Hand-over note after the visit to the city catering service

The service runs the restaurants in museums, town halls and a hospital, and is short of floor staff. It wants a waiter robot in the shape of a person: a head with a face, two arms holding one tray in front, on wheels. Staff load it and choose a table; it drives there, speaks and comes back. It needn't pick anything up. The framework tender is for 200 a year.

- Carries 10 kg in their catering pan (420 x 304 x 20 mm over the rim), which lifts out for washing. Pan rim 750 to 1,000 mm above the floor.
- Passes 700 mm gaps between chairs and turns on the spot within a 1.1 m circle.
- Face at least 1.2 m up, to be seen over seated guests; top under lamps hung at 1.7 m.
- At most 60 kg empty, for two people on a stair.
- At least 0.6 m/s on clear floor. Ramps to 1 in 20, floor strips to 4 mm.
- Laden, stands on a floor tilted 10 degrees any way.
- Emergency stop within 0.5 m on level floor. Slows for people and chairs, and stops when its foot touches something.
- Staff can push it away when it is dead.
- 12 hours a day on its own 24 V supply, 270 W at most; recharged in the 12 hours overnight.
- Some sites forbid anything stuck to the floor, others have ceilings out of reach. It must find its way in both.
- Mopped floors, spilt drinks, daily wiping. Battery changed on site with hand tools.

The tender ceiling is 9,000 euros each, so parts and labour may cost us 4,500.

We have milling, turning, welding, sheet-metal, woodworking and printing in house, and regular suppliers for castings, forgings, extrusions, all the usual plastic mouldings, rubber, springs, circuit boards and painting.

## Design

**Ten kilos on outstretched hands**

The pan weighs 1 kg and whatever holds it about 0.5 kg, so the arms carry 11.5 kg, or 113 N. The tray's centre lies 259 mm ahead of the shoulders: 113 x 0.259 = 29 N m. Heavy dishes at one end can put nearly all of this on one arm, so each arm is sized for the whole. Laden, I allow 60 kg, or 589 N.

**A foot that turns between chairs**

The hem is 580 mm across, which leaves 60 mm a side in a 700 mm gap. Two driven wheels, 360 mm apart, steer by their difference in speed. Their axle runs through the middle of the hem, and the hands then sweep a circle of 0.98 m. An axle 100 mm further back would help against tipping forward, but the hands would sweep 1.16 m, which is too much.

The tray's centre is 267 mm ahead of the axle, beyond any wheel that fits inside the hem. The 7 kg battery therefore lies 118 mm behind the axle. Four castors stand on a 442 mm circle, and a nose wheel 210 mm ahead takes the overhang. To climb a 4 mm strip, a 50 mm wheel needs a push of 0.65 of its load, a 100 mm wheel 0.43. A 100 mm castor has no room to swivel here, so the nose wheel is a 100 mm omni wheel, which needs none.

**Keeping the driven wheels on the floor**

With seven wheels, some must be sprung. Sprung castors would let a 1.5 m figure rock, so castors and nose wheel are rigid and the drives are sprung. A trailing arm is the cheap way, but on a 100 mm arm the 2.7 N m that a wheel needs on the ramp would add or take away 27 N of its load. Each drive instead slides vertically on two hardened 12 mm shafts in ball bushes, 8 mm each way. The spring gives 5.9 N/mm x 10 mm = 59 N; with the drive's own weight the wheel presses with about 117 N. At a friction of 0.6 the pair grips with 140 N.

Pushed sideways, the robot leans over its castors. With these swivelled inward, an estimated 60 N at the shoulder would tip it when empty. Four turned PA6 glides therefore hang under the bottom plate's rim, 222 mm out, just ahead of and behind the driven wheels. They touch the floor after about 4 degrees. The edge then lies 192 mm out, the centre of mass has moved 29 mm towards it, and tipping takes 490 x (192 - 29) / 1,075 = 74 N. The glides stand 8 mm off the floor: a ramp met sideways takes up about 5 mm of that, and a 4 mm strip under a glide, with a far castor on another, about 6 mm.

**Motors, brakes and battery**

The 1 in 20 ramp takes 29 N, starting at 0.5 m/s2 takes 30 N and rolling about 12 N: 71 N, or 2.7 N m per wheel. The 270 W limit suggests two 100 W motors. Each gives 0.32 N m x 30 x 0.75 = 7 N m through a 30:1 right-angle gearhead, and 100 rpm on a 150 mm wheel is 0.79 m/s. The axle runs in two 6202 bearings in a milled support, so the gearhead carries hardly any wheel load.

Spring-applied brakes of 0.08 N m hold with 2 x 0.08 x 30 / 0.075 = 64 N, which stops 60 kg in about 0.3 m. Much stronger ones would lift the rear castors. Since closed brakes also stop staff from pushing, a release button on the back opens them. With a flat main battery it draws on a small standby battery: 0.8 Ah at 0.25 A is three hours.

The battery holds 24 V x 30 Ah = 720 Wh, which allows a mean of 60 W over 12 hours. It charges at 3 A in ten.

**Arms that don't move**

Motorised shoulders would have to hold up to 29 N m all day, and nothing needs picking up. Fixed arms save motors, gears and current, and the price aim settles it.

Each arm is a bent aluminium tube, 25 x 25 x 3: 29 N m / 1,735 mm3 = 17 MPa. It bolts through a turned stub to a solid shoulder bar on a 40 x 40 x 5 mast. A push at the shoulder tips the robot forward at about 87 N, so the mast's foot sees 87 x 0.73 + 29 = 93 N m, or 13 MPa. A fitted screw and a dowel set each arm's angle, so the two hands end level. The pan lies in a routed plywood board screwed to both arms.

**A skin that swells and serves as bumper**

The figure needs large, seamless hollow shells. Injection tools for a skirt 813 mm high would swallow the price aim at 200 a year. Hand-laid glass fibre needs little tooling but many hours per shell. Rotation-moulded PA6, 3 to 5 mm thick, has simple moulds; openings are routed or drilled afterwards. PA6 grows with moisture, so each large shell is fixed at one height and free from there.

The skirt hangs from the waist alone. Pushed 6 to 7 mm near the foot, it presses at least one of four contact edges round the bottom plate. Three levelling screws at the waist centre its hem.

**Seeing, stopping and finding the table**

So short a stroke can't stop a robot at full speed. Four radars look through the skirt, and five ultrasonic sensors sit in it under the tray and at the back. The robot runs fast only with 1 m clear ahead; otherwise it slows at 0.5 m/s2, in (0.79² - 0.1²) / (2 x 0.5) = 0.6 m, to a creep of 0.1 m/s. From that it stops in about 5 mm once the brakes close.

For the two kinds of site there are two guides: an infrared sensor for ceiling markers under the crown, and a magnetic tape sensor under the chassis.

**Metalwork for 200 a year**

Plates and brackets are laser-cut, and bent where needed, so they need no tools of their own. The decks stand on turned posts. In the plates, only the seats of the guide shafts are bored, because the ball bushes need their pitch. Castors, gearmotors, wheels, pan and all electronics but the main board are bought.

**Cables, building and service**

The harness climbs the mast, with slack at the sprung motors. Plugs on the mast part head, back panel and skirt sensors. The base is built first: drives on their shafts, battery, decks, mast. Skirt, torso, shoulder bar, arms, tray board and head follow in that order.

The battery slides out through a rear hatch once its two rear brackets are off; the opening is 242 mm wide for a 230 mm battery. To reach a drive, torso, arms and head come off as one, and the skirt lifts away.

**Check**

- 10 kg and pan: met for static strength. With all the load on one arm, at the pan's front edge, the tube sees 113 x 0.411 / 1,735 mm3 = 27 MPa, against a yield of about 115 MPa beside its weld. Fatigue at the weld is still to be worked out.
- Pan rim: met, 864 to 875 mm.
- Gap and turning circle: met, 580 mm and 0.98 m.
- Face and height: met, eyes at 1.37 m, top at 1.50 m.
- Mass: met, 50 kg before cables.
- Speed: met, 0.79 m/s; the ramp needs 2.7 of 7 N m.
- Ramp: met when dry, 71 N against about 108 N of grip at the ramp's foot, where the springs are slackest; to be tested when wet.
- Strips: missed from rest at narrow ones, otherwise to be tested. At the nose wheel even 5 mm takes an estimated 114 N, within the dry grip of 140 N, but a wet floor may not give it. A 4 mm strip less than about 20 mm wide lets that wheel down before the front castors climb. These then bear about 273 N and, from rest, need 0.65 x 273 = 177 N, more than the grip. Stronger drive springs must add grip and relieve them; how strong, without braking lifting the rear castors, has to be worked out before release.
- 10 degree tilt: missed for parking. The slope pulls with 589 x sin 10° = 102 N and the brakes hold 64 N, so it can roll away unless chocked. Before release, a second spring-applied brake on each drive, as strong as the first, must raise the hold to 2 x 64 = 128 N, and close only once the robot stands, even if the power fails at speed. Their coils will halve the three hours of pushing; behind the first ones they would clear the front radars' sockets by only about 8 mm, which a drive takes up when it sinks, so these radars and their leads must move. The circuit that delays the second brakes has to be worked out, and the grip on a wet slope is to be tested. Tipping is to be tested: with the castors swivelled inward, the side edge is about 122 mm from a centre of mass estimated at 463 mm high, which gives 15 degrees, or about 11 with all 10 kg over one arm.
- Emergency stop: about 0.3 m, to be tested on wet floor.
- Slowing and touch: to be tested with real chairs.
- Pushing when dead: the standby battery holds the brakes open for three hours; the push that it takes to turn the gearheads is to be tested.
- 12 hours: to be tested; it holds if the mean stays under 60 W. Charging: met, ten hours.
- 270 W: met on the ramp, where the motors take 2.7 / 7 of their rated 11 A and the electronics 1.3 A, or 133 W at 24 V. Full rated torque would take 295 W, so the drivers' current must be limited.
- Both kinds of site: covered, to be tested.
- Mopping, spilt drinks and wiping: to be tested; the drives have only their own seals, and the 1 mm gap behind the back panel still needs a gasket.
- Battery change: met, with hand tools.
- Cost: not costed; parts and labour must be added up against the 4,500 euros before release. Fixed arms, rotation moulding, cut sheet and bought units serve it.

Weak spots: nothing detects a downward step, so routes must keep clear of stairs. Before release, sensors that watch the floor ahead and behind must close the brakes at an edge, and see it early enough: down a 1 in 20 ramp the robot needs 0.79² / (2 x (64 - 29) / 60) = 0.53 m before the nose wheel gets there, and the sensors' delay comes on top. A sideways push at the shoulder, estimated at 30 to 53 N, lifts the first castors, and the robot leans until a glide meets the floor. The glides raise the push that tips it over to an estimated 74 N when it is empty, but a harder one still does; that push, and the glides' clearance over strips and ramps, are to be tested. The model still lacks the second brakes, the stronger drive springs, the back panel's gasket and the sensors that watch the floor.

design.py (build123d, millimetres) builds the pieces and their assembly, and ends with product, the parts list, where each made piece names the folder of its shop programs. Part 1 of 4:

FILE: design.py
"""Tray-carrying waiter robot: a fixed figure on a sprung two-wheel base."""
import functools
import math
from bisect import bisect
from collections import namedtuple
from itertools import accumulate

from build123d import *


LOW = (Align.CENTER, Align.CENTER, Align.MIN)
HIGH = (Align.CENTER, Align.CENTER, Align.MAX)
CUT = Mode.SUBTRACT
UP, DOWN, AHEAD, BACK, LEFT, RIGHT = (0, 0, 1), (0, 0, -1), (0, -1, 0), (0, 1, 0), (1, 0, 0), (-1, 0, 0)
SIDES = (1, -1)  # left, right


def sin(degrees):
    return math.sin(math.radians(degrees))


def cos(degrees):
    return math.cos(math.radians(degrees))


def four(x, y):
    return [(a * x, b * y) for a in SIDES for b in SIDES]


def ring(diameter, *angles):
    return [(diameter / 2 * cos(a), diameter / 2 * sin(a)) for a in angles]


# ================================================================ sizes of the skin
# They take up the room's moisture before they are trimmed. Each is fixed at one height only, and is free to grow from there.
SKIRT_WALL, BODY_WALL, ARM_WALL, SHELL_EDGE = 5, 4, 3, 5
HEM_Z, WAIST_Z = 15, 828
HEM_BORE, WAIST_BORE = 556, 72  # the hem passes over the whole base
# radius, height, and the radius that blends the corner
SKIRT_PROFILE = [(293, HEM_Z, 10), (237, 205, 900), (143, 392, 330), (118, 545, 700), (121, 690, 1000), (140, WAIST_Z - 1, 8), (88, WAIST_Z, 600)]
# battery opening and its hatch: half width, height, corner radius
BATTERY_DOOR = [(121, 74, 12), (121, 200, 60), (60, 312, 20)]
HATCH_Z, HATCH_WALL, HATCH_GAP = 175, 3, 1.1
HATCH_OUTLINE = [(148, -135, 20), (148, 56, 70), (72, 186, 30)]
HATCH_SCREWS = [(136, -122), (138, 38), (45, 175)]
GASKET_W, GASKET_T, GASKET_EDGE = 8, 1.6, 1  # foam round the opening, squeezed by a third
COVER_HOLE = 6  # for M5 in hatch and back panel: the shells swell and shrink under them
INLET_DROP = 45  # charging socket under the middle of the hatch
# Obstacle sensors with beams of 30 degrees each way. One looks level, under the tray, and reports from the hands on.
# Two in the tray's shadow and two at the back look down, and keep a chair seat in view right up to the hem
SONAR_D, SONAR_L, SONAR_HOLE, SONAR_PROUD = 14, 14, 14.2, 3.5
SONAR_Z, SONAR_DIP, SONAR_SPREAD = 810, 35, 15
SONAR_ANGLES = (SONAR_SPREAD - 180, -SONAR_SPREAD, 0, SONAR_SPREAD, 180 - SONAR_SPREAD)

BODY_Y = -8  # middle plane of torso, mast and upper arms
TORSO_TOP, COLLAR_Z, NECK_R, FOOT_R = 1167, 1175, 50, 69
NECK_Z, COLLAR_BORE = 1160, 104  # the neck goes down into the collar, which can rise or fall by 5 on it
# height, half width, front, back, fullness
TORSO_ROWS = [(832, 64, 64, 64, 2), (848, 77, 76, 75, 2), (876, 100, 98, 88, 2.1), (906, 123, 114, 102, 2.2), (955, 149, 130, 117, 2.4), (1010, 167, 137, 124, 2.5),
              (1066, 178, 139, 126, 2.6), (1110, 181, 134, 124, 2.5), (1138, 174, 116, 112, 2.4), (1158, 150, 87, 88, 2.4), (TORSO_TOP, 104, 56, 66, 2.4)]
FLANK_X, FLANK_Z, FLANK_TILT = 170, 1140, 8  # the flat that an arm lies against
ARCH_Z, ARCH_R, ARCH_W, ARCH_PROUD = 1107, 70, 46, 1.5  # the raised arch over each shoulder
BACK_FLAT, PANEL_T, PANEL_GAP = 92, 2, 1  # flat of the back and its panel
BACK_DOOR = [(50, 932, 16), (91, 1001, 40), (91, 1121, 14)]
PANEL_OUTLINE = [(64, 912, 32), (114, 989, 58), (114, 1139, 30)]
PANEL_SCREWS = [(75, 947), (105, 1035), (105, 1108)]
SCREEN_Z, CONTROLS_X, CONTROLS_Z = 1055, 42, 958  # the emergency stop lies between power switch and brake release

ARM_X, SHOULDER_Z, ARM_GAP = 195, 1075, 2.5
SHOULDER_BORE, FLANK_BORE, FLANK_RELIEF = 73, 80, 20  # the torso stands clear of the shoulder's flange and of the arm's screws
ARM_BLOCK_Z, ARM_BLOCK_W, ARM_BLOCK_H, ARM_BLOCK_BOLTS, ARM_SCREWS = 1015, 50, 30, (8, -8), (18, -18)  # holds the upper arm to its frame
# height, inner side, outer side, front, back, fullness
ARM_ROWS = [(825, 148, 244, 58, 57, 2), (862, 150, 243, 56, 55, 2), (900, 155, 241, 53, 53, 2), (935, 155, 240, 53, 52, 2), (968, 142, 241, 57, 51, 2), (1015, 124, 244, 65, 50, 2),
            (1065, 110, 245, 70, 47, 2.1), (1105, 106, 240, 66, 43, 2.1), (1134, 112, 221, 52, 35, 2.1), (1149, 130, 196, 31, 22, 2), (1154, 150, 176, 12, 10, 2)]
CUFF_Z, CUFF_H, CUFF_TILT, CUFF_W, CUFF_L, CUFF_CHAMFER = 850, 15, 8, 100, 118, 3
CUFF_WINDOW, CUFF_SCREWS = (36, 70, 6), (26, -26)  # passes the frame and its shoulder plate
SPIGOT_W, SPIGOT_L, SPIGOT_H, SPIGOT_X, SPIGOT_LEAD = 81, 101, 6, 1.3, 1  # of the cuff, in the upper arm

FOREARM_Z, FOREARM_RISE, LID_T = 854, 2, 2  # the forearms rise by two degrees toward the hands
# place along the forearm, half width, depth under the flat top, fullness
HAND_ROWS = [(-433, 37, 14, 3), (-429, 39, 30, 2.8), (-418, 40, 49, 2.7), (-396, 41, 66, 2.7), (-362, 41.5, 77, 2.7), (-310, 42, 82, 2.7),
             (-200, 44, 84, 2.7), (-122, 45, 84, 2.7), (-103, 42, 80, 2.7), (-95, 34, 72, 2.7)]
LID_OUTLINE = [(-36.5, -432.5, 3), (38.5, -432.5, 5), (41, -400, 200), (45, -118, 60), (39, -95.5, 10), (-39, -95.5, 10)]
SLEEVE_R, SLEEVE_DROP, SLEEVE_FROM, SLEEVE_TO = 55, 43.2, -312, -88
ELBOW_R, ELBOW_BEND, ELBOW_Y = 40, 41, 2
TRAY_W, TRAY_L, TRAY_H, TRAY_T, TRAY_Y, TRAY_RIM = 420, 304, 20, 0.8, -267, 8  # a bought catering pan
BOARD_W, BOARD_L, BOARD_T, BOARD_DROP, BOARD_FLOOR, BOARD_EDGE, BOARD_R = 428, 308, 18, 19, 5, 9, 8
NOTCH_PLAY, NOTCH_R, FRAME_SLOT, FILLER_TO = 1, 6, 28, -56

HEAD_Y, HEAD_Z, EAR_X = -12, 1358, 158
# from the ear inward: place along the ear axis, radius, the radius that blends the corner
HEAD_PROFILE = [(EAR_X, 0, 0), (EAR_X, 71, 5), (127, 73, 2), (125, 83, 8), (92, 106, 150), (0, 140, 210)]
NECK_BLEND = 17
CAP_R, CAP_DEPTH, CAP_DROP, CAP_WALL = 150, 128, 8, 3
CROWN_W, CROWN_L, SEAM = 214, 226, 1.2
EYE_X, EYE_RISE, EYE_D, INLAY_T, INLAY_PLAY = 51, 12, 27, 3, 0.2
MOUTH_ANGLE, MOUTH_W, MOUTH_LOWER, MOUTH_UPPER = 31, 7, 19, 32  # a crescent between two radii
MOUTH_TIP = 1.6  # its corners are as round as the cutter
GRILLE_D, GRILLE_H, GRILLE_WALL, GRILLE_FIELD, GRILLE_HOLE, GRILLE_PITCH = 70, 12, 1.6, 50, 2.2, 4
SPEAKER_PILOT = 2.3  # the speakers are screwed into the ear pods from outside, under the grilles

# ================================================================ sizes of the base
PLATE_D, PLATE_Z, PLATE_T = 510, 70, 10
POST_D, POST_L, DECK_T = 20, 125, 6
FLOOR_Z = PLATE_Z + PLATE_T
MIDDLE_Z = FLOOR_Z + POST_L
SHELF_Z = MIDDLE_Z + DECK_T
TOP_Z = SHELF_Z + POST_L
MAST_Z = TOP_Z + DECK_T
MIDDLE_D, MIDDLE_BACK, TOP_D = 426, 162, 304
LOWER_POSTS, UPPER_POSTS = four(160, 118), four(121, 70)
# It is a base for level floors, with ramps up to 3 degrees and sills up to 5 high. The castors stand as far out as they can swivel inside the hem.
CASTOR_CIRCLE, CASTOR_ANGLES = 442, (-55, -125, 39, 141)
CASTORS = ring(CASTOR_CIRCLE, *CASTOR_ANGLES)
# An omni wheel needs no room to swivel, so it is larger and stands further ahead. It bears the tray's overhang, and mounts a sill first, with 114 N at full load
NOSE_Y, NOSE_D, NOSE_W, NOSE_SLEEVE, NOSE_PLAY = -210, 100, 38, 40, 2
NOSE_Z, NOSE_WASHER = NOSE_D / 2, (8.4, 16, 1.6)  # ISO 7089 M8
CHEEK_T, CHEEK_W, CHEEK_FOOT, CHEEK_TIP, CHEEK_SCREWS = 3, 40, 53, 14, four(41, 11)  # its two brackets; the tip is measured from the axle
# Glides ahead of and behind the driven wheels catch the robot when it is pushed sideways. Their gap to the floor clears a strip, or the foot of a ramp
GLIDES, GLIDE_D, GLIDE_GAP, GLIDE_GRIP = four(222, 94), 24, 8, 40
# notch of the left drive in the bottom plate, open so that the wheel comes off sideways: x, y, corner radius
DRIVE_WINDOW = [(44, -128, 6), (113, -128, 6), (113, -48, 4), (155, -48, 4), (155, -80, 6), (PLATE_D, -80, 0), (PLATE_D, 80, 0), (155, 80, 6), (155, 48, 4), (44, 48, 6)]
EDGE_T, EDGE_FROM, EDGE_SPAN = 8, 6, 63  # degrees from the middle of front or back
# Four radar sensors look through the skirt, 60 degrees each way. Two at ankle height watch the floor ahead up to the hem, and two on the top deck the sides, where the hands sweep.
# It runs at speed only while 1 m ahead is clear; otherwise it slows within 0.7 m to a creep of 0.1 m/s, at which it also backs. From that it stops in 5, within the edge's stroke.
# It turns on the spot only while 550 round it is clear, and at 30 degrees a second
RADAR_SIZE, RADAR_SOCKET, RADAR_FOOT, RADAR_SCREW = (18, 40, 28), (10, 20, 8), 3, 27
LOW_RADARS, SIDE_RADARS = [(228, a) for a in (-68, -112)], [(123, a) for a in (-10, -170)]  # radius, and the way that each looks
BRACKET_T, BRACKET_BEND = 4, 5
SETTING = 3.5  # what a slot adds to its screw's hole

WHEEL_D, WHEEL_W, TRACK, RIM_D, HUB_L, WASHER_D, WASHER_T = 150, 40, 360, 126, 34, 25, 5
AXLE_D, AXLE_FROM, COLLAR_D, WHEEL_FIT = 15, 84, 20, 0.02
BEARING_D, BEARING_W, BEARING_RING, BEARING_GAP = 35, 11, 21.4, 5  # 6202
KEY_W, KEY_L, KEY_SUNK = 5, 25, 3  # DIN 6885
# Each drive slides straight up and down on two shafts, so that neither driving nor braking changes the load on its wheel.
SHAFT_Y, SUPPORT_X, SUPPORT_T, SUPPORT_R, SUPPORT_LIP = 58, 125, 32, 43, 2
SHAFT_FOOT, SHAFT_HEAD, SHAFT_LEAD = 4, 3, 0.5  # the shafts stand so deep in bored seats of bottom plate and middle deck, which keep the pitch of the ball bushes
SHAFT_L = SHAFT_FOOT + POST_L + SHAFT_HEAD
LUG_W, LUG_FROM, LUG_TO = 30, 24, 67  # round each ball bush; heights over the axle
FLANGE, FLANGE_PILOT, FLANGE_CIRCLE, PILOT_DEEP = 60, 50, 70, 3  # frame 60 servo flange
MOTOR_X, MOTOR_AT, MOTOR_SLOPE, MOTOR_L, ENCODER_L, BRAKE_L, MOTOR_SHAFT, GEAR_RATIO = 79, 62, 20, 88, 25, 25, 11, 30
MOTOR_SOCKETS, SOCKET_X = (130, 160, 188), 39  # power, encoder and brake, measured from the axle
FITTED_D = 10  # the shoulder of an ISO 7379 screw with an M8 thread
SEAT_T, SEAT_BEND, SEAT_Z, SEAT_W, SPRING_X = 4, 5, 154, 48, 96
# 5.9 N/mm, 59 N as fitted. With the drive's own weight each wheel presses with 117 N, and grips with 70; the rest stays on castors and nose wheel.
SPRING_D, SPRING_WIRE, SPRING_COILS, SPRING_FREE = 29, 3, 8, 58
GUIDE_D, GUIDE_L, GUIDE_FLANGE, STOP_BOLT_L, BUFFER_D, BUFFER_T = 22, 38, 3, 30, 20, 5
AXLE_Z, WHEEL_X = WHEEL_D / 2, (TRACK - WHEEL_W) / 2
SHAFTS = four(SUPPORT_X + SUPPORT_T / 2, SHAFT_Y)
GEAR_FACE, BEARING_X = SUPPORT_X - SEAT_T, SUPPORT_X + PILOT_DEEP
AXLE_TO = WHEEL_X + HUB_L - 1
FLANGE_HOLES = ring(FLANGE_CIRCLE, 45, 135, 225, 315)
SPRING_L, GUIDE_Z = MIDDLE_Z - GUIDE_FLANGE - SEAT_Z, MIDDLE_Z - GUIDE_L
BUMP, DROOP = GUIDE_Z - BUFFER_T - SEAT_Z, GUIDE_Z - STOP_BOLT_L + BUFFER_T - SEAT_Z + SEAT_T

BATTERY_W, BATTERY_L, BATTERY_H, BATTERY_Y, POLE_X, POLE_Y = 230, 136, 112, 118, 90, 176
CHOCK_W, CHOCK_FOOT, CHOCK_H, CHOCK_SCREW = 24, 32, 30, 22
# face of the battery at each bracket, and the way that its foot points
CHOCKS = [*((x, BATTERY_Y + s * BATTERY_L / 2, 90 * s) for x in (22, -22) for s in SIDES), *((s * BATTERY_W / 2, BATTERY_Y, 90 - 90 * s) for s in SIDES)]
STRAP_W, STRAP_T, STRAP_SCREW, STRAPS_Y = 25, 3, 137, (88, 155)
STRAP_PLAY, STRAP_GAP, FOAM_SIZE = 1.5, 4, (120, 20, 6)  # the foam under each strap is squeezed by a third
TAPE_Y, TAPE_SIZE, TAPE_SCREW, TAPE_HANG = -135, (88, 30, 17), 34, 30
DRIVER_X, DRIVER_Y, DRIVER_SIZE, DRIVER_SCREWS = 70, -110, (76, 116, 34), four(28, 53)
RAIL_Y, RAIL_L, RAIL_W, RAIL_H, RAIL_SCREW = 16, 170, 35, 7.5, 60  # TH35 rail
MODULE_W, MODULE_L, MODULE_STEP, MODULE_H, TERMINAL_H = 18, 80, 45, 67, 27
STANDBY_W = 2 * MODULE_W  # its eight CR2 cells, 15.6 x 27, lie along the rail
FUSE_X, LOGIC_X, RELAY_X, BREAKER_X, STANDBY_X, BLOCK_X = -74, -44, -23, 14, 44, 74
PCB_W, PCB_L, PCB_T, PCB_Y, PCB_STAND, PCB_R, PCB_HOLES = 150, 80, 1.6, 118, 10, 3, four(70, 35)  # right behind the hatch
# Sockets of the main board: x, y, JST series, poles. Those that are alike carry the same signals, and may be swapped without harm.
PLUGS = {"power": (-56, 32, "VH", 2), "relay": (-42, 32, "XH", 3), "controls": (-20, 32, "XH", 8), "sonar": (2, 32, "PH", 4), "left edges": (16, 32, "PH", 3), "charger": (34, 32, "VH", 3), "battery": (54, 32, "VH", 4),
         "right driver": (-56, -32, "XH", 5), "screen": (-34, -32, "XH", 7), "head": (-12, -32, "PH", 8), "tape": (11, -32, "XH", 4), "converter": (33, -32, "XH", 6), "left driver": (56, -32, "XH", 5),
         "right edges": (-66, 15, "PH", 3), "standby": (47, 12, "PH", 2), "side radars": (62, 12, "XH", 4), "right brake": (-67, -14, "XH", 2), "low radars": (48, -14, "XH", 4), "left brake": (67, -14, "XH", 2)}
CONVERTER_Y, CONVERTER_SIZE, CONVERTER_SCREW = -105, (74, 56, 28), 43
GROMMET_HOLE, LEAD_X = 20, 16
MOTOR_LEADS_Y = [-d * cos(MOTOR_SLOPE) for d in MOTOR_SOCKETS]
TAPE_GROMMET, EDGE_GROMMET_X, MAST_GROMMET, CONVERTER_GROMMET = (0, -182), 180, (-62, 104), (62, 104)
MIDDLE_GROMMETS = [*((s * LEAD_X, y) for s in SIDES for y in MOTOR_LEADS_Y[:2]), TAPE_GROMMET, *((s * EDGE_GROMMET_X, 0) for s in SIDES)]
TOP_GROMMETS = [MAST_GROMMET, CONVERTER_GROMMET]

# ================================================================ sizes of the upper frame
MAST_W, MAST_WALL, BAR_L, TUBE_EDGE = 40, 5, 176, 1
MAST_L = SHOULDER_Z - MAST_W / 2 - MAST_Z
GUSSET_W, GUSSET_H, GUSSET_BOLTS, GUSSET_FEET = 116, 90, (30, 70), four(41, 45)
WAIST_D, WAIST_T, WAIST_RING_D, WAIST_NOTCH, WAIST_ANGLES = 130, 10, 122, 16, (90, 200, 340)
WAIST_SCREWS, WAIST_PINS = ring(86, *WAIST_ANGLES), ring(100, 50, 130)  # a straight driver reaches the screws through the collar
PIN_D, PIN_FIT, WAIST_PIN_L, STUB_PIN_L, STUB_PIN_R = 5, 0.02, 30, 16, 21  # ISO 2338
# The skirt lies on a seat that stands on three levelling screws, and the waist screws beside them lock it. They swing the hem by 20 each way, 1 for a tenth of a turn
LEVEL_T, LEVEL_GAP, LEVEL_SCREWS = 6, 2, ring(108, *WAIST_ANGLES)
LEVEL_Z = WAIST_Z - SKIRT_WALL - LEVEL_T
WAIST_PLATE_Z = LEVEL_Z - LEVEL_GAP - WAIST_T
WAIST_BOLTS, WAIST_FEET, WAIST_BRACKET_W, WAIST_RELIEF = (22, 110), four(47, 8), 32, 7
TIE_W, TIE_T, TIE_BOLTS, TIE_SCREWS = 48, 4, (-75, -40), [(13, -7), (-13, -7)]  # heights from the shoulder axis
CLIPS_X, CLIPS_Z = -4, (500, 700)
LINKS_Z, SONAR_LINK_Z, LINK_FOOT, LINK_SCREW, LINK_PLUG = 950, 877, 2, 12, 11  # the plugs of head, back panel and skirt, on the mast
LINK_SIZE, PANEL_LINK_SIZE = (16, 18, 9), (18, 18, 12)
STUB_D, STUB_FROM, STUB_NECK, STUB_FLANGE_D, STUB_FLANGE_T, STUB_PILOT, STUB_SCREW, FITTED_SCREW = 25, 36, 36, 70, 12, 20, 50, 75
FITTED_L, FITTED_LEAD = 16, 0.8  # the outer screw of each stub fits reamed holes, and sets the arm's angle and how far out it stands
STUB_GAP = 0.5  # so the stub's neck stays clear of the bar's sawn end
PAD_W, PAD_T, PAD_HOLES = 56, 8, ring(55, 45, 135, 225, 315)
TUBE_W, TUBE_WALL, TUBE_BEND, TUBE_FROM, TUBE_OVER, ACCESS_D = 25, 3, 75, -362, 30, 10
BOARD_STAND, SHELL_STAND, BOARD_STUDS, SHELL_STUDS = 20, 30, (-348, -140), (-280, -170)
WIDE_WASHER_HOLE, WIDE_WASHER_D, WIDE_WASHER_T = 5.3, 15, 1  # ISO 7093 M5
TUBE_DROP = BOARD_DROP + WIDE_WASHER_T + BOARD_STAND + TUBE_W / 2
PAD_X = ARM_X - TUBE_W / 2 - PAD_T
NECK_TUBE_D, NECK_BORE, NECK_CIRCLE, NECK_WINDOW, NECK_SUNK = 60, 28, 44, 20, 7
NECK_FOOT = SHOULDER_Z + MAST_W / 2
HEAD_SCREWS, NECK_SCREWS = ring(NECK_CIRCLE, 30, 150, 270), ring(NECK_CIRCLE, 0, 180)
HEAD_PLATE_D, HEAD_PLATE_T, ROD_X, ROD_D, ROD_L = 84, 4, 33, 12, 315
SENSOR_PLATE_D, SENSOR_PLATE_T, SENSOR_SIZE, SENSOR_SCREW, LENS_D = 86, 2, (44, 72, 28), 31, 24
SENSOR_Z = NECK_Z + BODY_WALL + HEAD_PLATE_T + ROD_L
MOUNT_D, MAGNET_D, MAGNET_T, MAGNETS = 54, 8, 3, ring(40, 30, 150, 270)
SCREEN_BEZEL, SCREEN_BODY, SCREEN_SCREWS = (196, 130, 6), (170, 104, 35), four(70, 58)

# ================================================================ catalogue sizes
# swivel castor
CASTOR_D = 50  # wheel diameter
CASTOR_W = 20  # tread width
CASTOR_H = 70  # total height, floor to plate top
CASTOR_PL = 60  # plate length
CASTOR_PW = 60  # plate width
CASTOR_PT = 2  # plate thickness
CASTOR_HX = 48  # bolt holes apart, along the plate's length
CASTOR_HY = 48  # bolt holes apart, along its width
CASTOR_HOLE = 6.2  # bolt hole
CASTOR_OFF = 23  # axle behind the swivel axis
CASTOR_HUB = 25  # hub length, between the fork's legs
CASTOR_AXLE = 6  # axle bolt
CASTOR_T = 2  # fork sheet thickness
CASTOR_RACE = 40  # diameter of the swivel bearing
CASTOR_RH = 8  # height of the swivel bearing
# omni wheel
OMNI_ROLLERS = 9  # rollers in each of its two rows
OMNI_ROLLER_D = 19  # their diameter
OMNI_ROLLER_L = 18  # their length
OMNI_PIN = 3  # their pins
OMNI_STAR = 10  # thickness of the star that carries a row
OMNI_BORE = 12  # the hub's bore, on its sleeve
OMNI_COLLAR = 16  # the sleeve's ends
OMNI_AXLE = 8  # axle bolt
# emergency stop
STOP_D = 22  # threaded body in the hole
STOP_COLLAR = 29.5  # collar diameter
STOP_COLLAR_H = 11  # collar height
STOP_HEAD = 40  # mushroom head diameter
STOP_HEAD_H = 19  # head height
STOP_RISE = 39  # head's top above the panel, without a key
STOP_TRAVEL = 5  # travel to the latch
STOP_PANEL = 2  # panel thickness that it is drawn for
STOP_MAX_PANEL = 5  # thickest panel
STOP_NUT = 29  # fixing ring diameter
STOP_NUT_H = 6  # fixing ring height
STOP_DEEP = 47  # depth behind the panel's front, without solder tabs
STOP_BLOCK_W = 10  # width of one contact block
STOP_BLOCK_L = 38  # length of the contact blocks
STOP_BLOCKS = 2  # contact blocks side by side
STOP_SCREW = 5.5  # head of a terminal screw, turned from behind (0: solder tabs)
# power button and brake release
BUTTON_BARREL = 22  # barrel thread, major diameter
BUTTON_HEAD = 25  # head diameter
BUTTON_HEAD_H = 2.2  # head height
BUTTON_BUTTON = 17  # button diameter
BUTTON_RAISE = 0.3  # how far the button stands above the head
BUTTON_TRAVEL = 3  # button travel
BUTTON_THREAD_L = 16  # threaded length behind the panel's front
BUTTON_DEPTH = 30  # depth behind the panel's front, without the tabs
BUTTON_TABS = [[-5.5, 0], [0, 0], [5.5, 0], [0, -5.5], [0, 5.5]]  # tabs' places, x and y
BUTTON_TAB_L = 7  # tab length
BUTTON_NUT = 25  # nut across flats
BUTTON_PANEL = 2  # panel thickness for which the nut is drawn
BUTTON_RING = [19.4]  # diameter of the light ring, on lit sizes
# charging socket
INLET_RING = 3  # pins on the circle
INLET_PC = 7.6  # pins' circle
INLET_PIND = 2  # pin diameter
INLET_THREAD = 16  # thread, pitch 1 mm
INLET_FRONT = 11.5  # from the panel's back to the front end
INLET_FLANGE = 19  # flange diameter
INLET_FT = 2.5  # flange thickness
INLET_REAR = 16  # diameter behind the flange
INLET_BACK = 7.5  # from the panel's back to the insert's end
INLET_CUP = 4.5  # length of the solder cups
INLET_L = 23.5  # length overall
INLET_INSIDE = 13.2  # bore for the plug
INLET_NUT = 18  # nut across flats
INLET_NUTT = 2  # nut thickness
INLET_CAP = 20  # diameter of the dust cap
INLET_CAP_H = 8  # its height
INLET_CAP_GRIP = 6  # length of thread that it covers
# loudspeaker
SPEAKER_W = 52  # frame's width, both ways
SPEAKER_DEEP = 32  # depth behind the flange
SPEAKER_CUT = 48  # cut-out
SPEAKER_PITCH = 42  # between the screw holes, both ways
SPEAKER_HOLE = 3.4  # screw hole
SPEAKER_TRAY = 18  # basket depth
SPEAKER_MAG = 40  # magnet diameter
SPEAKER_MAG_T = 8  # magnet thickness
SPEAKER_MAG_ID = 20  # magnet's hole
SPEAKER_PLATE = 3  # thickness of each steel plate at the magnet
# cable clip
CLIP_D = 15  # diameter of the cable or bundle that it holds
CLIP_W = 12  # width of the band
CLIP_T = 1.4  # thickness of the band
CLIP_BEND = 1  # inner radius of the upper leg's bend
CLIP_HOLE = 5.3  # screw hole
CLIP_HX = 15.5  # from the cable's axis to the screw
CLIP_END = 21.5  # from the cable's axis to the legs' end
# self-clinching nuts: hole, body diameter, body height
CLINCH = {6: (8.7, 11, 4)}
# blind rivet nut
RIVET_D = 5  # thread
RIVET_BODY = 6.9  # body diameter
RIVET_HOLE = 7  # hole in the wall
RIVET_HEAD = 10  # head diameter
RIVET_HT = 1  # head thickness
RIVET_L = 15.5  # whole length before setting
RIVET_TL = 5.5  # threaded length, at the far end
RIVET_NECK = 5.6  # bore of the thin-walled neck
# circlips to DIN 471: groove diameter, thickness, height of the lugs, width opposite the gap, plier holes, width of a lug, gap between the lugs
Circlip = namedtuple("Circlip", "groove t lug b hole wide gap")
AXLE_CLIP, BUSH_CLIP = Circlip(14.3, 1, 3.6, 2.2, 1.7, 3.4, 3.3), Circlip(20, 1.2, 4.1, 2.7, 2, 4, 4.2)
# linear ball bush
BALL_SHAFT = 12  # shaft diameter (h6, hardened)
BALL_D = 21  # outer diameter
BALL_L = 57  # length
BALL_SPAN = 46  # over the retaining ring grooves
BALL_RING = 1.3  # groove width
SHAFT_SEAT = BALL_SHAFT + 0.02  # G7
BALL_GROOVES = [(BALL_L + s * (BALL_SPAN - BALL_RING)) / 2 for s in SIDES]


# ================================================================ holes
Bore = namedtuple("Bore", "at along d depth tap thread sink ream", defaults=(0, 0, 0, 0))
PITCH = {3: 0.5, 4: 0.7, 5: 0.8, 6: 1, 8: 1.25}
CORE = {3: 2.5, 4: 3.3, 5: 4.2, 6: 5, 8: 6.8}
CLEAR = {3: 3.4, 4: 4.5, 5: 5.5, 6: 6.6, 8: 9}


def tapped(at, along, m, thread):
    return Bore(tuple(at), tuple(along), CORE[m], thread + 3 * PITCH[m] + 0.3 * m, m, thread)


def sunk(at, along, m, depth):
    """For a countersunk screw to ISO 10642."""
    return Bore(tuple(at), tuple(along), CLEAR[m], depth, sink=round(2.24 * m, 1))


def reamed(at, along, d, depth):
    return Bore(tuple(at), tuple(along), round(d) - 0.2, depth, ream=d)


def bores(holes):
    """What drill, countersink and tap take away; depths run to the drill's point."""
    solids = []
    for h in holes:
        r, point = (h.ream / 2, 0) if h.ream else (h.d / 2, 0.3 * h.d)
        mouth = [(h.sink / 2, -0.5), (h.sink / 2, 0), (r, h.sink / 2 - r)] if h.sink else [(h.tap / 2, -0.5), (h.tap / 2, h.thread), (r, h.thread)] if h.tap else [(r, -0.5)]
        half = Face(Wire.make_polygon([(u, 0, v) for u, v in [(0, -0.5), *mouth, (r, h.depth - point), (0, h.depth)]]))
        solids.append(Plane(h.at, z_dir=Vector(h.along)) * Solid.revolve(half, 360, Axis.Z))
    return solids


def through(plane, d, wall=6):
    """A hole square to a shell, at the origin of the plane."""
    return Bore(tuple(plane.origin), tuple(-plane.z_dir), d, wall + 0.4 * d)


# ================================================================ outlines and sculpted bodies
def blended(corners, wall=0):
    """The face inside corners (u, v, blend radius), anticlockwise. With a wall its sides lie so much further in, except a side between two sharp corners, which is an axis."""
    points, edges, ends = [Vector(u, v) for u, v, _ in corners], [], []
    for k, (_, _, r) in enumerate(corners):
        after = (k + 1) % len(points)
        p, q = (points[k] - points[k - 1]).normalized(), (points[after] - points[k]).normalized()
        turn = p.cross(q).Z
        insets = [wall if r or corners[i][2] else 0 for i in (k - 1, after)]
        corner = points[k] + (q * insets[0] - p * insets[1]) / turn
        reach = r and (r - wall * math.copysign(1, turn)) * math.tan(math.radians(p.get_angle(q)) / 2)
        ends.append((corner - p * reach, corner + q * reach))
        if r:
            edges.append(Edge.make_tangent_arc(ends[-1][0], p, ends[-1][1]))
    return Face(Wire(edges + [Edge.make_line(ends[k - 1][1], ends[k][0]) for k in range(len(ends))]))


def both(half):
    """Corners of a symmetric outline from those of one half, listed upward."""
    return [*half, *((-u, *rest) for u, *rest in reversed(half) if u)]


def folded(path, t, r):
    """Section in XZ of a sheet bent square along the corners of its middle line, with inside radius r."""
    points = [Vector(u, v) for u, v in path]
    normals = [Vector(0, 0, 1).cross((b - a).normalized()) for a, b in zip(points, points[1:])]
    rims = {1: [], -1: []}
    for k, point in enumerate(points):
        near = normals[max(k - 1, 0):k + 1]
        for side, rim in rims.items():
            corner = point + sum(near, Vector()) * (side * t / 2)
            rim.append((corner.X, corner.Y, 0 if len(near) == 1 else r if near[0].cross(near[1]).Z * side > 0 else r + t))
    return Plane.XZ * blended(rims[-1] + rims[1][::-1])


def section(z, x0, x1, y0, y1, n):
    """A closed curve at height z, from x0 to x1 and y0 to y1, widest at y = 0. n: 2 is an ellipse, 3 is fuller."""
    points = []
    for k in range(32):
        c, s = -sin(k * 11.25), cos(k * 11.25)
        r = (abs(c) ** n + abs(s) ** n) ** (-1 / n)
        points.append(((x0 + x1 + (x1 - x0) * r * c) / 2, r * s * (y1 if s > 0 else -y0), z))
    return Wire([Edge.make_spline(points, periodic=True, parameters=list(range(33)))])


def faired(rows, count):
    """Rows at even steps, on curves that pass through the given rows without overshoot."""
    steps = [math.hypot(b[0] - a[0], max(abs(v - u) for u, v in zip(a[1:5], b[1:5]))) for a, b in zip(rows, rows[1:])]
    rates = [[(v - u) / h for u, v in zip(a, b)] for a, b, h in zip(rows, rows[1:], steps)]
    slopes = [rates[0], *([2 * p * q / (p + q) if p * q > 0 else 0 for p, q in zip(a, b)] for a, b in zip(rates, rates[1:])), rates[-1]]
    starts, out = [0, *accumulate(steps)], []
    for i in range(count):
        s = i * starts[-1] / (count - 1)
        k = min(bisect(starts, s), len(steps)) - 1
        h = steps[k]
        t = (s - starts[k]) / h
        out.append([(1 + 2 * t) * (1 - t) ** 2 * a + t * (1 - t) ** 2 * h * p + t * t * (3 - 2 * t) * b + t * t * (t - 1) * h * q
                    for a, b, p, q in zip(rows[k], rows[k + 1], slopes[k], slopes[k + 1])])
    return out


def sculpted(rows, wall=0, count=22):
    """A smooth solid through rows (z, x0, x1, y0, y1, n); with a wall, the room that an even wall leaves inside it."""
    fine, sections = faired(rows, 50 * (count - 1) + 1), []
    first, last = rows[0][0], rows[-1][0]
    for row in fine[::50]:
        z = first + wall + (row[0] - first) * (1 - 2 * wall / (last - first))
        near = [(r, math.sqrt(max(wall ** 2 - (r[0] - z) ** 2, 0))) for r in fine if abs(r[0] - z) <= wall + 1e-6]
        sections.append(section(z, *(way * min(way * r[i] - gap for r, gap in near) for i, way in ((1, -1), (2, 1), (3, -1), (4, 1))), row[5]))
    return Solid.make_loft(sections)


def behind(plane, wall=0):
    """All that lies more than one wall behind the plane."""
    return Solid.make_box(3000, 3000, 2000, Plane(plane.from_local_coords((-1500, -1500, -2000 - wall)), plane.x_dir, plane.z_dir))


def on_skin(body, start, way):
    """The tangent plane where a line from inside the body comes out; its x lies level."""
    point, normal = max(body.find_intersection_points(Axis(start, way)), key=lambda hit: hit[0].dot(Vector(way)))
    return Plane(point, Vector(UP).cross(normal) if abs(normal.Z) < 0.99 else LEFT, normal)


def flank(side):
    return Plane((side * FLANK_X, 0, FLANK_Z), (0, side, 0), (side * cos(FLANK_TILT), 0, -sin(FLANK_TILT)))


CUFF = Plane((ARM_X, 0, CUFF_Z), LEFT, (0, sin(CUFF_TILT), cos(CUFF_TILT)))  # the upper arm's lower end
FOREARM = Plane((0, 0, FOREARM_Z), LEFT, (0, sin(FOREARM_RISE), cos(FOREARM_RISE)))  # the top of both forearms
REAR = Plane((0, BACK_FLAT, 0), RIGHT, BACK)  # the flat of the back
ARM_OUT = ARCH_PROUD + ARM_GAP  # from the flank to the flat of the upper arm


def arm_seats(side, out):
    """Where the screws of an upper arm lie, so far out from the flank; z points into the torso."""
    plane = flank(side)
    return [Plane(plane.from_local_coords((u, (ARM_BLOCK_Z - FLANK_Z) / cos(FLANK_TILT), out)), plane.x_dir, -plane.z_dir) for u in ARM_SCREWS]


# ================================================================ the skin: each body, or with a wall the room inside it
@functools.cache
def skirt_body(wall=0):
    with BuildPart() as body:
        revolve(Plane.YZ * blended([(0, HEM_Z, 0), *SKIRT_PROFILE, (0, WAIST_Z, 0)], wall), Axis.Z)
    return body.part


@functools.cache
def torso_body(wall=0):
    arch = [(0, -ARCH_W - 36, 0), (ARCH_R - 44, -ARCH_W - 36, 5), (ARCH_R, -ARCH_W, 12), (ARCH_R, ARCH_PROUD, 9), (0, ARCH_PROUD, 0)]
    foot = [(0, WAIST_Z, 0), (FOOT_R, WAIST_Z, 7), (FOOT_R, WAIST_Z + 36, 7), (0, WAIST_Z + 36, 0)]
    collar = [(0, TORSO_TOP - 30, 0), (NECK_R + 15, TORSO_TOP - 30, 5), (NECK_R + 15, TORSO_TOP - 8, 8), (NECK_R - 1, COLLAR_Z, 8), (0, COLLAR_Z, 0)]
    with BuildPart() as body:
        add(sculpted([(z, -w, w, -front, back, n) for z, w, front, back, n in TORSO_ROWS], wall))
        revolve(Plane.YZ * blended(foot, wall), Axis.Z)
        for plane in (flank(1), flank(-1), REAR):
            add(behind(plane, wall), mode=Mode.INTERSECT)
        for side in SIDES:
            hub = flank(side).from_local_coords((0, ARCH_Z - FLANK_Z, 0))
            revolve(Plane(hub, -flank(side).y_dir, flank(side).z_dir.cross(flank(side).y_dir)) * blended(arch, wall), Axis(hub, flank(side).z_dir))
        revolve(Pos(0, -BODY_Y, 0) * Plane.YZ.location * blended(collar, wall), Axis((0, -BODY_Y, 0), UP))
    return body.part


@functools.cache
def arm_body(wall=0):
    with BuildPart() as body:
        add(sculpted([(z, x0, x1, -front, back, n) for z, x0, x1, front, back, n in ARM_ROWS], wall))
        add(behind(flank(1).offset(ARM_OUT), -wall), mode=CUT)
    return body.part


@functools.cache
def forearm_body(wall=0):
    """Hand, sleeve and elbow, under the flat top at z = 0."""
    sleeve = [(0, SLEEVE_FROM - 12, 0), (SLEEVE_R - 26, SLEEVE_FROM - 12, 5), (SLEEVE_R, SLEEVE_FROM + 4, 12), (SLEEVE_R, SLEEVE_TO - 10, 24), (12, SLEEVE_TO + 24, 5), (0, SLEEVE_TO + 24, 0)]
    lean = CUFF_TILT - FOREARM_RISE
    cuff = CUFF.from_local_coords((-ARM_X, ELBOW_Y - BODY_Y, -CUFF_H)) + Vector(0, BODY_Y, 0)
    mouth = Plane(FOREARM.to_local_coords(cuff), LEFT, (0, sin(lean), cos(lean)))
    centre = mouth.from_local_coords((0, -ELBOW_BEND, 0))
    with BuildPart() as body:
        add(Plane((0, 0, 3), RIGHT, BACK) * sculpted([(y, -w, w, -deep - 3, 20, n) for y, w, deep, n in HAND_ROWS], wall, 30))
        revolve(Pos(0, 0, -SLEEVE_DROP) * Rot(0, -90, 0) * blended(sleeve, wall), Axis((0, 0, -SLEEVE_DROP), BACK))
        add(behind(Plane.XY, wall), mode=Mode.INTERSECT)
        with BuildPart() as elbow:
            with BuildSketch(Plane(centre - Vector(0, 0, ELBOW_BEND), UP, AHEAD), mode=Mode.PRIVATE) as pipe:
                Circle(ELBOW_R - wall)
            revolve(pipe.sketch, Axis(centre, LEFT), 90)
            extrude(pipe.sketch, 80 - wall)
            add(behind(mouth, wall), mode=Mode.INTERSECT)
            fillet(elbow.faces().filter_by(GeomType.PLANE).sort_by(Axis.Z)[-1].edges(), SHELL_EDGE - wall)
    return body.part


@functools.cache
def head_body(wall=0):
    """About the middle of the ear axis."""
    with BuildPart() as body:
        revolve(Rot(90, 0, 0) * blended(both(HEAD_PROFILE), wall), Axis.X)
        with Locations((0, -HEAD_Y, NECK_Z - HEAD_Z + wall)):
            Cylinder(NECK_R - wall, 115, align=LOW, rotation=(0, 0, 90))
        fillet(body.edges().filter_by(GeomType.BSPLINE), NECK_BLEND + wall)
        fillet(body.faces().sort_by(Axis.Z)[0].edges(), SHELL_EDGE - wall)
    return body.part


@functools.cache
def cap_body(wall=0):
    with BuildPart() as body:
        with BuildSketch(Plane((0, 0, -CAP_DROP), DOWN, LEFT)):
            Ellipse(CAP_R - wall, CAP_DEPTH - wall)
            split(bisect_by=Plane.YZ)
        revolve(axis=Axis((0, 0, -CAP_DROP), BACK))
    return body.part


# ================================================================ shells
@functools.cache
def hatch_plane():
    return on_skin(skirt_body(), (0, 0, HATCH_Z), BACK)


@functools.cache
def hatch_seats():
    return [on_skin(skirt_body(), hatch_plane().from_local_coords((u, v, -100)), hatch_plane().z_dir) for u, v in both(HATCH_SCREWS)]


@functools.cache
def inlet_seat():
    return on_skin(skirt_body(), (0, 0, HATCH_Z - INLET_DROP), BACK).offset(HATCH_GAP)


@functools.cache
def sonar_seats():
    seats = []
    for a in SONAR_ANGLES:
        dip, proud = (SONAR_DIP, SONAR_PROUD) if a else (0, 0)
        skin = on_skin(skirt_body(), (0, 0, SONAR_Z), (sin(a), -cos(a), 0))
        seats.append(Plane(skin.origin, (cos(a), sin(a), 0), (sin(a) * cos(dip), -cos(a) * cos(dip), -sin(dip))).offset(proud))
    return seats


def waist_holes(y, z, along):
    return [Bore((0, y, z), along, WAIST_BORE, 32), *(Bore((u, y + v, z), along, CLEAR[m], 8) for m, places in ((6, WAIST_SCREWS + LEVEL_SCREWS), (PIN_D, WAIST_PINS)) for u, v in places)]


def skirt_holes():
    return [*waist_holes(BODY_Y, WAIST_Z, DOWN), *(through(seat, RIVET_HOLE) for seat in hatch_seats())]


def make_skirt():
    with BuildPart() as skirt:
        add(skirt_body())
        add(skirt_body(SKIRT_WALL), mode=CUT)
        Cylinder(HEM_BORE / 2, HEM_Z + 2 * SKIRT_WALL, align=LOW, mode=CUT)  # leaves a flange inside the hem
        extrude(REAR * blended(both(BATTERY_DOOR)), 250, dir=BACK, mode=CUT)
        add(bores(skirt_holes()), mode=CUT)
        with Locations(*sonar_seats()):
            Hole(SONAR_HOLE / 2, SONAR_L)
    return skirt.part


def hatch_holes():
    seats = [*((seat.offset(HATCH_GAP + HATCH_WALL), COVER_HOLE) for seat in hatch_seats()), (inlet_seat().offset(HATCH_WALL), 16.2)]
    return [through(Plane(hatch_plane().location.inverse() * seat.location), d) for seat, d in seats]


def make_battery_hatch():
    """Lies over the opening on its gasket; the heads of the rivet nuts set the squeeze"""
    with BuildPart() as hatch:
        extrude(Pos(0, 0, -80) * blended(both(HATCH_OUTLINE)), 100, dir=UP)
        add(hatch_plane().to_local_coords(skirt_body(-HATCH_GAP - HATCH_WALL)), mode=Mode.INTERSECT)
        add(hatch_plane().to_local_coords(skirt_body(-HATCH_GAP)), mode=CUT)
        add(bores(hatch_holes()), mode=CUT)
    return hatch.part


def make_hatch_gasket():
    """Foam tape, laid round the opening with its joint at the bottom"""
    with BuildPart() as gasket:
        with BuildSketch(REAR):
            add(blended(both(BATTERY_DOOR), -GASKET_EDGE - GASKET_W))
            add(blended(both(BATTERY_DOOR), -GASKET_EDGE), mode=CUT)
        extrude(amount=250)
        add(skirt_body(-HATCH_GAP), mode=Mode.INTERSECT)
        add(skirt_body(GASKET_T - HATCH_GAP), mode=CUT)
    return gasket.part


def torso_holes():
    return [*waist_holes(0, WAIST_Z, UP), *(Bore((s * FLANK_X, 0, SHOULDER_Z), (-s, 0, 0), FLANK_BORE, 46) for s in SIDES),
            *(through(-seat, FLANK_RELIEF) for s in SIDES for seat in arm_seats(s, 0)), *(Bore((x, BACK_FLAT, z), AHEAD, RIVET_HOLE, 7) for x, z in both(PANEL_SCREWS))]


def make_torso():
    with BuildPart() as torso:
        add(torso_body())
        add(torso_body(BODY_WALL), mode=CUT)
        extrude(REAR * blended(both(BACK_DOOR)), BODY_WALL + 1, both=True, mode=CUT)
        with Locations((0, -BODY_Y, COLLAR_Z)):
            Hole(COLLAR_BORE / 2, COLLAR_Z - NECK_Z)
        add(bores(torso_holes()), mode=CUT)
    return torso.part


def make_back_panel():
    """Carries screen and buttons"""
    with BuildPart() as panel:
        with BuildSketch():
            add(blended(both(PANEL_OUTLINE)))
            with Locations(*both(PANEL_SCREWS)):
                Circle(COVER_HOLE / 2, mode=CUT)
            with Locations((0, SCREEN_Z)):
                RectangleRounded(SCREEN_BODY[0] + 1, SCREEN_BODY[1] + 1, 2, mode=CUT)
                with Locations(*SCREEN_SCREWS):
                    Circle(CLEAR[3] / 2, mode=CUT)
            with Locations(*[(x, CONTROLS_Z) for x in (-CONTROLS_X, 0, CONTROLS_X)]):
                Circle(22.3 / 2, mode=CUT)  # IEC 60947-5-1, 22 mm
        extrude(amount=PANEL_T)
    return panel.part


def arm_holes(side):
    return [Bore((side * (FLANK_X - 16), 0, SHOULDER_Z), (side, 0, 0), SHOULDER_BORE, 44), *(through(seat, CLEAR[5], ARM_WALL + 1) for seat in arm_seats(side, ARM_OUT))]


@functools.cache
def make_left_upper_arm():
    with BuildPart() as arm:
        add(arm_body())
        add(arm_body(ARM_WALL), mode=CUT)
        add(behind(CUFF), mode=CUT)
        add(bores(arm_holes(1)), mode=CUT)
    return arm.part


def make_right_upper_arm():
    with BuildPart() as arm:
        add(mirror(make_left_upper_arm(), Plane.YZ, mode=Mode.PRIVATE))
    return arm.part


def cuff_outline():
    with BuildSketch() as outline:
        SlotOverall(CUFF_L, CUFF_W, rotation=90)
    return outline.sketch


def spigot_outline():
    with BuildSketch() as outline:
        with Locations((SPIGOT_X, 0)):
            SlotOverall(SPIGOT_L, SPIGOT_W, rotation=90)
    return outline.sketch


def make_cuff():
    """The ring that is screwed on the elbow, and whose spigot holds the upper arm's lower end; turned round for the right arm."""
    with BuildPart() as cuff:
        extrude(cuff_outline(), -CUFF_H)
        chamfer(cuff.faces().sort_by(Axis.Z)[0].edges(), CUFF_CHAMFER)
        extrude(spigot_outline(), SPIGOT_H)
        chamfer(cuff.faces().sort_by(Axis.Z)[-1].edges(), SPIGOT_LEAD)
        with BuildSketch():
            RectangleRounded(*CUFF_WINDOW)
        extrude(amount=CUFF_H, both=True, mode=CUT)
        with Locations(*[Location((x, 0, -CUFF_H), (180, 0, 0)) for x in CUFF_SCREWS]):
            CounterBoreHole(CLEAR[5] / 2, RIVET_HEAD / 2 + 0.5, RIVET_HT)
    return cuff.part


def notch_outline(side):
    """The seat of the tray board, open toward the other arm."""
    x, y = BOARD_W / 2 + NOTCH_PLAY - ARM_X, BOARD_L / 2 + NOTCH_PLAY
    return [(side * u, TRAY_Y + v, NOTCH_R) for u, v in [(-SLEEVE_R - 12, -y), (x, -y), (x, y), (-SLEEVE_R - 12, y)]][::side]


def slot_outline():
    """The way in for the arm frame."""
    y0, y1 = TRAY_Y + BOARD_L / 2 - 20, BODY_Y + TUBE_W / 2 + 6
    return [(-FRAME_SLOT / 2, y0, 4.5), (FRAME_SLOT / 2, y0, 4.5), (FRAME_SLOT / 2, y1, 4.5), (-FRAME_SLOT / 2, y1, 4.5)]


SLOT_DEEP = 40
ELBOW_SEATS = [Plane(FOREARM.location.inverse() * Pos(-ARM_X, BODY_Y) * CUFF.location * Pos(x, 0, -CUFF_H)) for x in CUFF_SCREWS]
FOREARM_HOLES = [*(Bore((0, y, -SLEEVE_DROP - SLEEVE_R), UP, CLEAR[5], 7) for y in SHELL_STUDS), *(through(seat, RIVET_HOLE) for seat in ELBOW_SEATS)]


@functools.cache
def make_left_forearm():
    with BuildPart() as forearm:
        add(forearm_body())
        add(forearm_body(ARM_WALL), mode=CUT)
        extrude(Pos(0, 0, -BOARD_DROP - NOTCH_PLAY / 2) * blended(notch_outline(1)), 30, dir=UP, mode=CUT)
        extrude(Pos(0, 0, -SLOT_DEEP) * blended(slot_outline()), 50, dir=UP, mode=CUT)
        add(bores(FOREARM_HOLES), mode=CUT)
    return forearm.part


def make_right_forearm():
    with BuildPart() as forearm:
        add(mirror(make_left_forearm(), Plane.YZ, mode=Mode.PRIVATE))
    return forearm.part


def make_elbow_filler():
    """Closes the frame's slot in the crook of the elbow, from the tray board to under the cuff"""
    start = TRAY_Y + BOARD_L / 2 + NOTCH_PLAY
    with BuildPart() as filler:
        with Locations((0, start, 1)):
            Box(FRAME_SLOT - 2 * INLAY_PLAY, FILLER_TO - start, SLOT_DEEP, align=(Align.CENTER, Align.MIN, Align.MAX))
        add(forearm_body(), mode=Mode.INTERSECT)
        add(forearm_body(ARM_WALL), mode=CUT)
    return filler.part


def make_forearm_lid():
    """Closes the top round the tray; turned over for the right arm."""
    with BuildPart() as lid:
        with BuildSketch():
            add(blended(LID_OUTLINE))
            add(blended(notch_outline(1)), mode=CUT)
        extrude(amount=LID_T)
    return lid.part

BOARD_HOLES = [sunk((s * ARM_X, y - TRAY_Y, BOARD_FLOOR), DOWN, 5, 8) for s in SIDES for y in BOARD_STUDS]


def make_tray_board():
    with BuildPart() as board:
        with BuildSketch():
            RectangleRounded(BOARD_W, BOARD_L, BOARD_R)
        extrude(amount=BOARD_T)
        with BuildSketch(Plane.XY.offset(BOARD_FLOOR)):
            RectangleRounded(BOARD_W - 2 * BOARD_EDGE, BOARD_L - 2 * BOARD_EDGE, 12)
        extrude(amount=BOARD_T, mode=CUT)
        add(bores(BOARD_HOLES), mode=CUT)
    return board.part


def make_tray():
    w, l = TRAY_W - 2 * TRAY_RIM, TRAY_L - 2 * TRAY_RIM
    with BuildPart() as tray:
        for wall, mode in ((0, Mode.ADD), (TRAY_T, CUT)):
            with BuildPart(mode=mode) as pan:
                with BuildSketch(Plane.XY.offset(TRAY_H)):
                    RectangleRounded(w - 2 * wall, l - 2 * wall, 16 - wall)
                extrude(amount=wall - TRAY_H, taper=16)
                fillet(pan.faces().sort_by(Axis.Z)[0].edges(), 5 - wall)
        with BuildSketch(Plane.XY.offset(TRAY_H)):  # rim with its turned-down lip
            RectangleRounded(TRAY_W, TRAY_L, 16 + TRAY_RIM)
            RectangleRounded(w - TRAY_T, l - TRAY_T, 16 - TRAY_T / 2, mode=CUT)
        extrude(amount=-TRAY_T)
        with BuildSketch(Plane.XY.offset(TRAY_H)):
            RectangleRounded(TRAY_W, TRAY_L, 16 + TRAY_RIM)
            RectangleRounded(TRAY_W - 2 * TRAY_T, TRAY_L - 2 * TRAY_T, 16 + TRAY_RIM - TRAY_T, mode=CUT)
        extrude(amount=-3)
    return tray.part


@functools.cache
def eye_seats():
    return [on_skin(head_body(), (s * EYE_X, 0, EYE_RISE), AHEAD) for s in SIDES]


@functools.cache
def mouth_seat():
    return on_skin(head_body(), (0, 0, 0), (0, -cos(MOUTH_ANGLE), -sin(MOUTH_ANGLE)))


def mouth_outline(play=0):
    with BuildSketch() as smile:
        with Locations((0, MOUTH_LOWER - 2 - MOUTH_W / 2)):
            Circle(MOUTH_LOWER + play / 2)
        with Locations((0, MOUTH_UPPER - 2 + MOUTH_W / 2)):
            Circle(MOUTH_UPPER - play / 2, mode=CUT)
        fillet(smile.vertices().group_by(Axis.Y)[-1], MOUTH_TIP + play / 2)
    return smile.sketch


def crown_outline(seam=0):
    with BuildSketch() as crown:
        SlotOverall(CROWN_L - 2 * seam, CROWN_W - 2 * seam, rotation=90)
    return crown.sketch


SPEAKER_SCREWS, SPEAKER_FLANGE = four(SPEAKER_PITCH / 2, SPEAKER_PITCH / 2), 0.8
CROWN_FROM = 36  # the crown is cut away down to this height over the ear axis


def head_holes():
    floor = NECK_Z - HEAD_Z
    return [*(through(seat, EYE_D + INLAY_PLAY) for seat in eye_seats()),
            Bore((0, -HEAD_Y, floor), UP, NECK_BORE, 15), *(Bore((x, y - HEAD_Y, floor), UP, CLEAR[5], 7) for x, y in HEAD_SCREWS),
            *(Bore((s * EAR_X, 0, 0), (-s, 0, 0), SPEAKER_CUT, 21) for s in SIDES),
            *(Bore((s * EAR_X, y, z), (-s, 0, 0), SPEAKER_PILOT, 7) for s in SIDES for y, z in SPEAKER_SCREWS)]


def make_head():
    with BuildPart() as head:
        add(head_body())
        add(head_body(BODY_WALL), mode=CUT)
        extrude(Pos(0, 0, CROWN_FROM) * crown_outline(), 120, mode=CUT)
        extrude(mouth_seat() * mouth_outline(INLAY_PLAY), 7, both=True, mode=CUT)
        add(bores(head_holes()), mode=CUT)
    return head.part


CAP_TOP = CAP_R - CAP_DROP
CAP_HOLES = [Bore((0, 0, CAP_TOP), DOWN, EYE_D + INLAY_PLAY, 15)]  # window of the ceiling sensor


def make_crown_cap():
    with BuildPart() as cap:
        extrude(Pos(0, 0, CROWN_FROM) * crown_outline(SEAM), 120)
        add(cap_body(), mode=Mode.INTERSECT)
        add(cap_body(CAP_WALL), mode=CUT)
        add(bores(CAP_HOLES), mode=CUT)
    return cap.part


def make_cap_mount():
    """Bonded under the cap; slips over the sensor's lens and holds by three magnets"""
    with BuildPart() as mount:
        Cylinder(MOUNT_D / 2, 20, align=LOW)
        add(Pos(0, 0, HEAD_Z - SENSOR_Z - SENSOR_PLATE_T) * cap_body(CAP_WALL + 0.1), mode=Mode.INTERSECT)
        Cylinder(LENS_D / 2 + 0.3, 20, align=LOW, mode=CUT)
        Cone(LENS_D / 2 + 1.3, LENS_D / 2 + 0.3, 1, align=LOW, mode=CUT)
        with Locations(*MAGNETS):
            Cylinder(MAGNET_D / 2 + 0.1, MAGNET_T, align=LOW, mode=CUT)
    return mount.part


def make_lens():
    """An eye, or the window in the crown."""
    with BuildPart() as lens:
        Cylinder(EYE_D / 2, INLAY_T, align=LOW)
    return lens.part


def make_mouth():
    with BuildPart() as mouth:
        extrude(mouth_outline(), INLAY_T)
    return mouth.part


def make_ear_grille():
    """Slips over the speaker's lugs, and is bonded to the ear pod."""
    count = int(GRILLE_FIELD / GRILLE_PITCH)
    grid = [((i + j % 2 / 2) * GRILLE_PITCH, j * GRILLE_PITCH * cos(30)) for i in range(-count, count) for j in range(-count, count)]
    with BuildPart() as grille:
        Cylinder(GRILLE_D / 2, GRILLE_H, align=LOW)
        fillet(grille.faces().sort_by(Axis.Z)[-1].edges(), 3)
        Cylinder(GRILLE_D / 2 - GRILLE_WALL, GRILLE_H - 3, align=LOW, mode=CUT)
        with Locations((0, 0, GRILLE_H)):
            Cylinder(GRILLE_FIELD / 2 + 1, 1, align=HIGH, mode=CUT)
        with BuildSketch():
            with Locations(*[p for p in grid if math.hypot(*p) < (GRILLE_FIELD - GRILLE_HOLE) / 2]):
                Circle(GRILLE_HOLE / 2)
        extrude(amount=GRILLE_H, mode=CUT)
    return grille.part


# ================================================================ base
def turned(x, y, angle, u, v):
    """The point u ahead of (x, y) in the direction of the angle, and v to its left."""
    return x + u * cos(angle) - v * sin(angle), y + u * sin(angle) + v * cos(angle)


CASTOR_SCREWS = [turned(x, y, a, u, v) for (x, y), a in zip(CASTORS, CASTOR_ANGLES) for u, v in four(CASTOR_HX / 2, CASTOR_HY / 2)]
CHOCK_SCREWS = [turned(x, y, a, CHOCK_SCREW, 0) for x, y, a in CHOCKS]
STRAP_SCREWS = [(s * STRAP_SCREW, y) for y in STRAPS_Y for s in SIDES]
TAPE_SCREWS = [(s * TAPE_SCREW, TAPE_Y) for s in SIDES]
NOSE_SCREWS = [(x, NOSE_Y + y) for x, y in CHEEK_SCREWS]
LOW_RADAR_SCREWS, SIDE_RADAR_SCREWS = ([turned(0, 0, a, r, s * RADAR_SCREW) for r, a in radars for s in SIDES] for radars in (LOW_RADARS, SIDE_RADARS))
PLATE_HOLES = [*(tapped((x, y, 0), UP, 6, PLATE_T + 2) for x, y in CASTOR_SCREWS), *(sunk((x, y, 0), UP, 8, PLATE_T + 4) for x, y in LOWER_POSTS),
               *(tapped((x, y, 0), UP, m, PLATE_T + 2) for m, places in ((5, CHOCK_SCREWS + STRAP_SCREWS + NOSE_SCREWS), (4, LOW_RADAR_SCREWS), (8, GLIDES)) for x, y in places),
               *(Bore((x, y, 0), UP, CLEAR[m], PLATE_T + 3) for m, places in ((4, TAPE_SCREWS), (6, SHAFTS)) for x, y in places)]


def shaft_seats(z, along, depth):
    """What the boring head and the chamfer mill take away."""
    seat = Solid.make_cylinder(SHAFT_SEAT / 2, depth).fuse(Solid.make_cone(SHAFT_SEAT / 2 + SHAFT_LEAD, SHAFT_SEAT / 2, SHAFT_LEAD))
    return [Plane((x, y, z), z_dir=along) * seat for x, y in SHAFTS]


def make_bottom_plate():
    with BuildPart() as plate:
        with BuildSketch() as flat:
            Circle(PLATE_D / 2)
            for side in SIDES:
                add(blended([(side * x, y, r) for x, y, r in DRIVE_WINDOW][::side]), mode=CUT)
            fillet(flat.vertices().group_by(Axis.X)[0] + flat.vertices().group_by(Axis.X)[-1], 6)
            with Locations((0, NOSE_Y + NOSE_D / 2 + NOSE_PLAY)):
                RectangleRounded(NOSE_SLEEVE + 2 * NOSE_PLAY, PLATE_D, 6, align=(Align.CENTER, Align.MAX), mode=CUT)  # notch of the nose wheel
            fillet(flat.vertices().group_by(Axis.Y)[0], 3)
            with Locations((0, TAPE_Y)):
                Circle(7, mode=CUT)  # plug of the tape sensor
        extrude(amount=PLATE_T)
        add(bores(PLATE_HOLES), mode=CUT)
        add(shaft_seats(PLATE_T, DOWN, SHAFT_FOOT), mode=CUT)
    return plate.part


def make_glide():
    """Hangs under the bottom plate; the head of its screw lies deep in the foot"""
    length = PLATE_Z - GLIDE_GAP
    with BuildPart() as glide:
        Cylinder(GLIDE_D / 2, length, align=LOW)
        fillet(glide.edges().filter_by(GeomType.CIRCLE).sort_by(Axis.Z)[-1], 3)
        with Locations((0, 0, length)):
            CounterBoreHole(CLEAR[8] / 2, 7, length - GLIDE_GRIP)
    return glide.part


DRIVER_FIXINGS = [(s * DRIVER_X + x, DRIVER_Y + y) for s in SIDES for x, y in DRIVER_SCREWS]
RAIL_FIXINGS = [(s * RAIL_SCREW, RAIL_Y) for s in SIDES]
PCB_FIXINGS = [(x, PCB_Y + y) for x, y in PCB_HOLES]
GUIDES = [(s * SPRING_X, 0) for s in SIDES]
MIDDLE_HOLES = [*(tapped((x, y, DECK_T), DOWN, m, DECK_T + 2) for m, places in ((4, DRIVER_FIXINGS + RAIL_FIXINGS), (3, PCB_FIXINGS)) for x, y in places),
                *(Bore((x, y, DECK_T), DOWN, CLEAR[6], DECK_T + 3) for x, y in SHAFTS)]


def make_middle_deck():
    with BuildPart() as deck:
        with BuildSketch() as flat:
            Circle(MIDDLE_D / 2)
            with Locations((0, MIDDLE_BACK)):
                Rectangle(MIDDLE_D, MIDDLE_D, align=(Align.CENTER, Align.MIN), mode=CUT)  # clears the battery's poles
            fillet(flat.vertices().group_by(Axis.Y)[-1], 10)
            for places, d in ((LOWER_POSTS + UPPER_POSTS + GUIDES, CLEAR[8]), (MIDDLE_GROMMETS, GROMMET_HOLE)):
                with Locations(*places):
                    Circle(d / 2, mode=CUT)
        extrude(amount=DECK_T)
        add(bores(MIDDLE_HOLES), mode=CUT)
        add(shaft_seats(0, UP, SHAFT_HEAD), mode=CUT)
    return deck.part


CONVERTER_FIXINGS = [(s * CONVERTER_SCREW, CONVERTER_Y) for s in SIDES]
GUSSET_FIXINGS = [(x, BODY_Y + y) for x, y in GUSSET_FEET]
TOP_HOLES = [tapped((x, y, DECK_T), DOWN, 4, DECK_T + 2) for x, y in CONVERTER_FIXINGS + SIDE_RADAR_SCREWS]
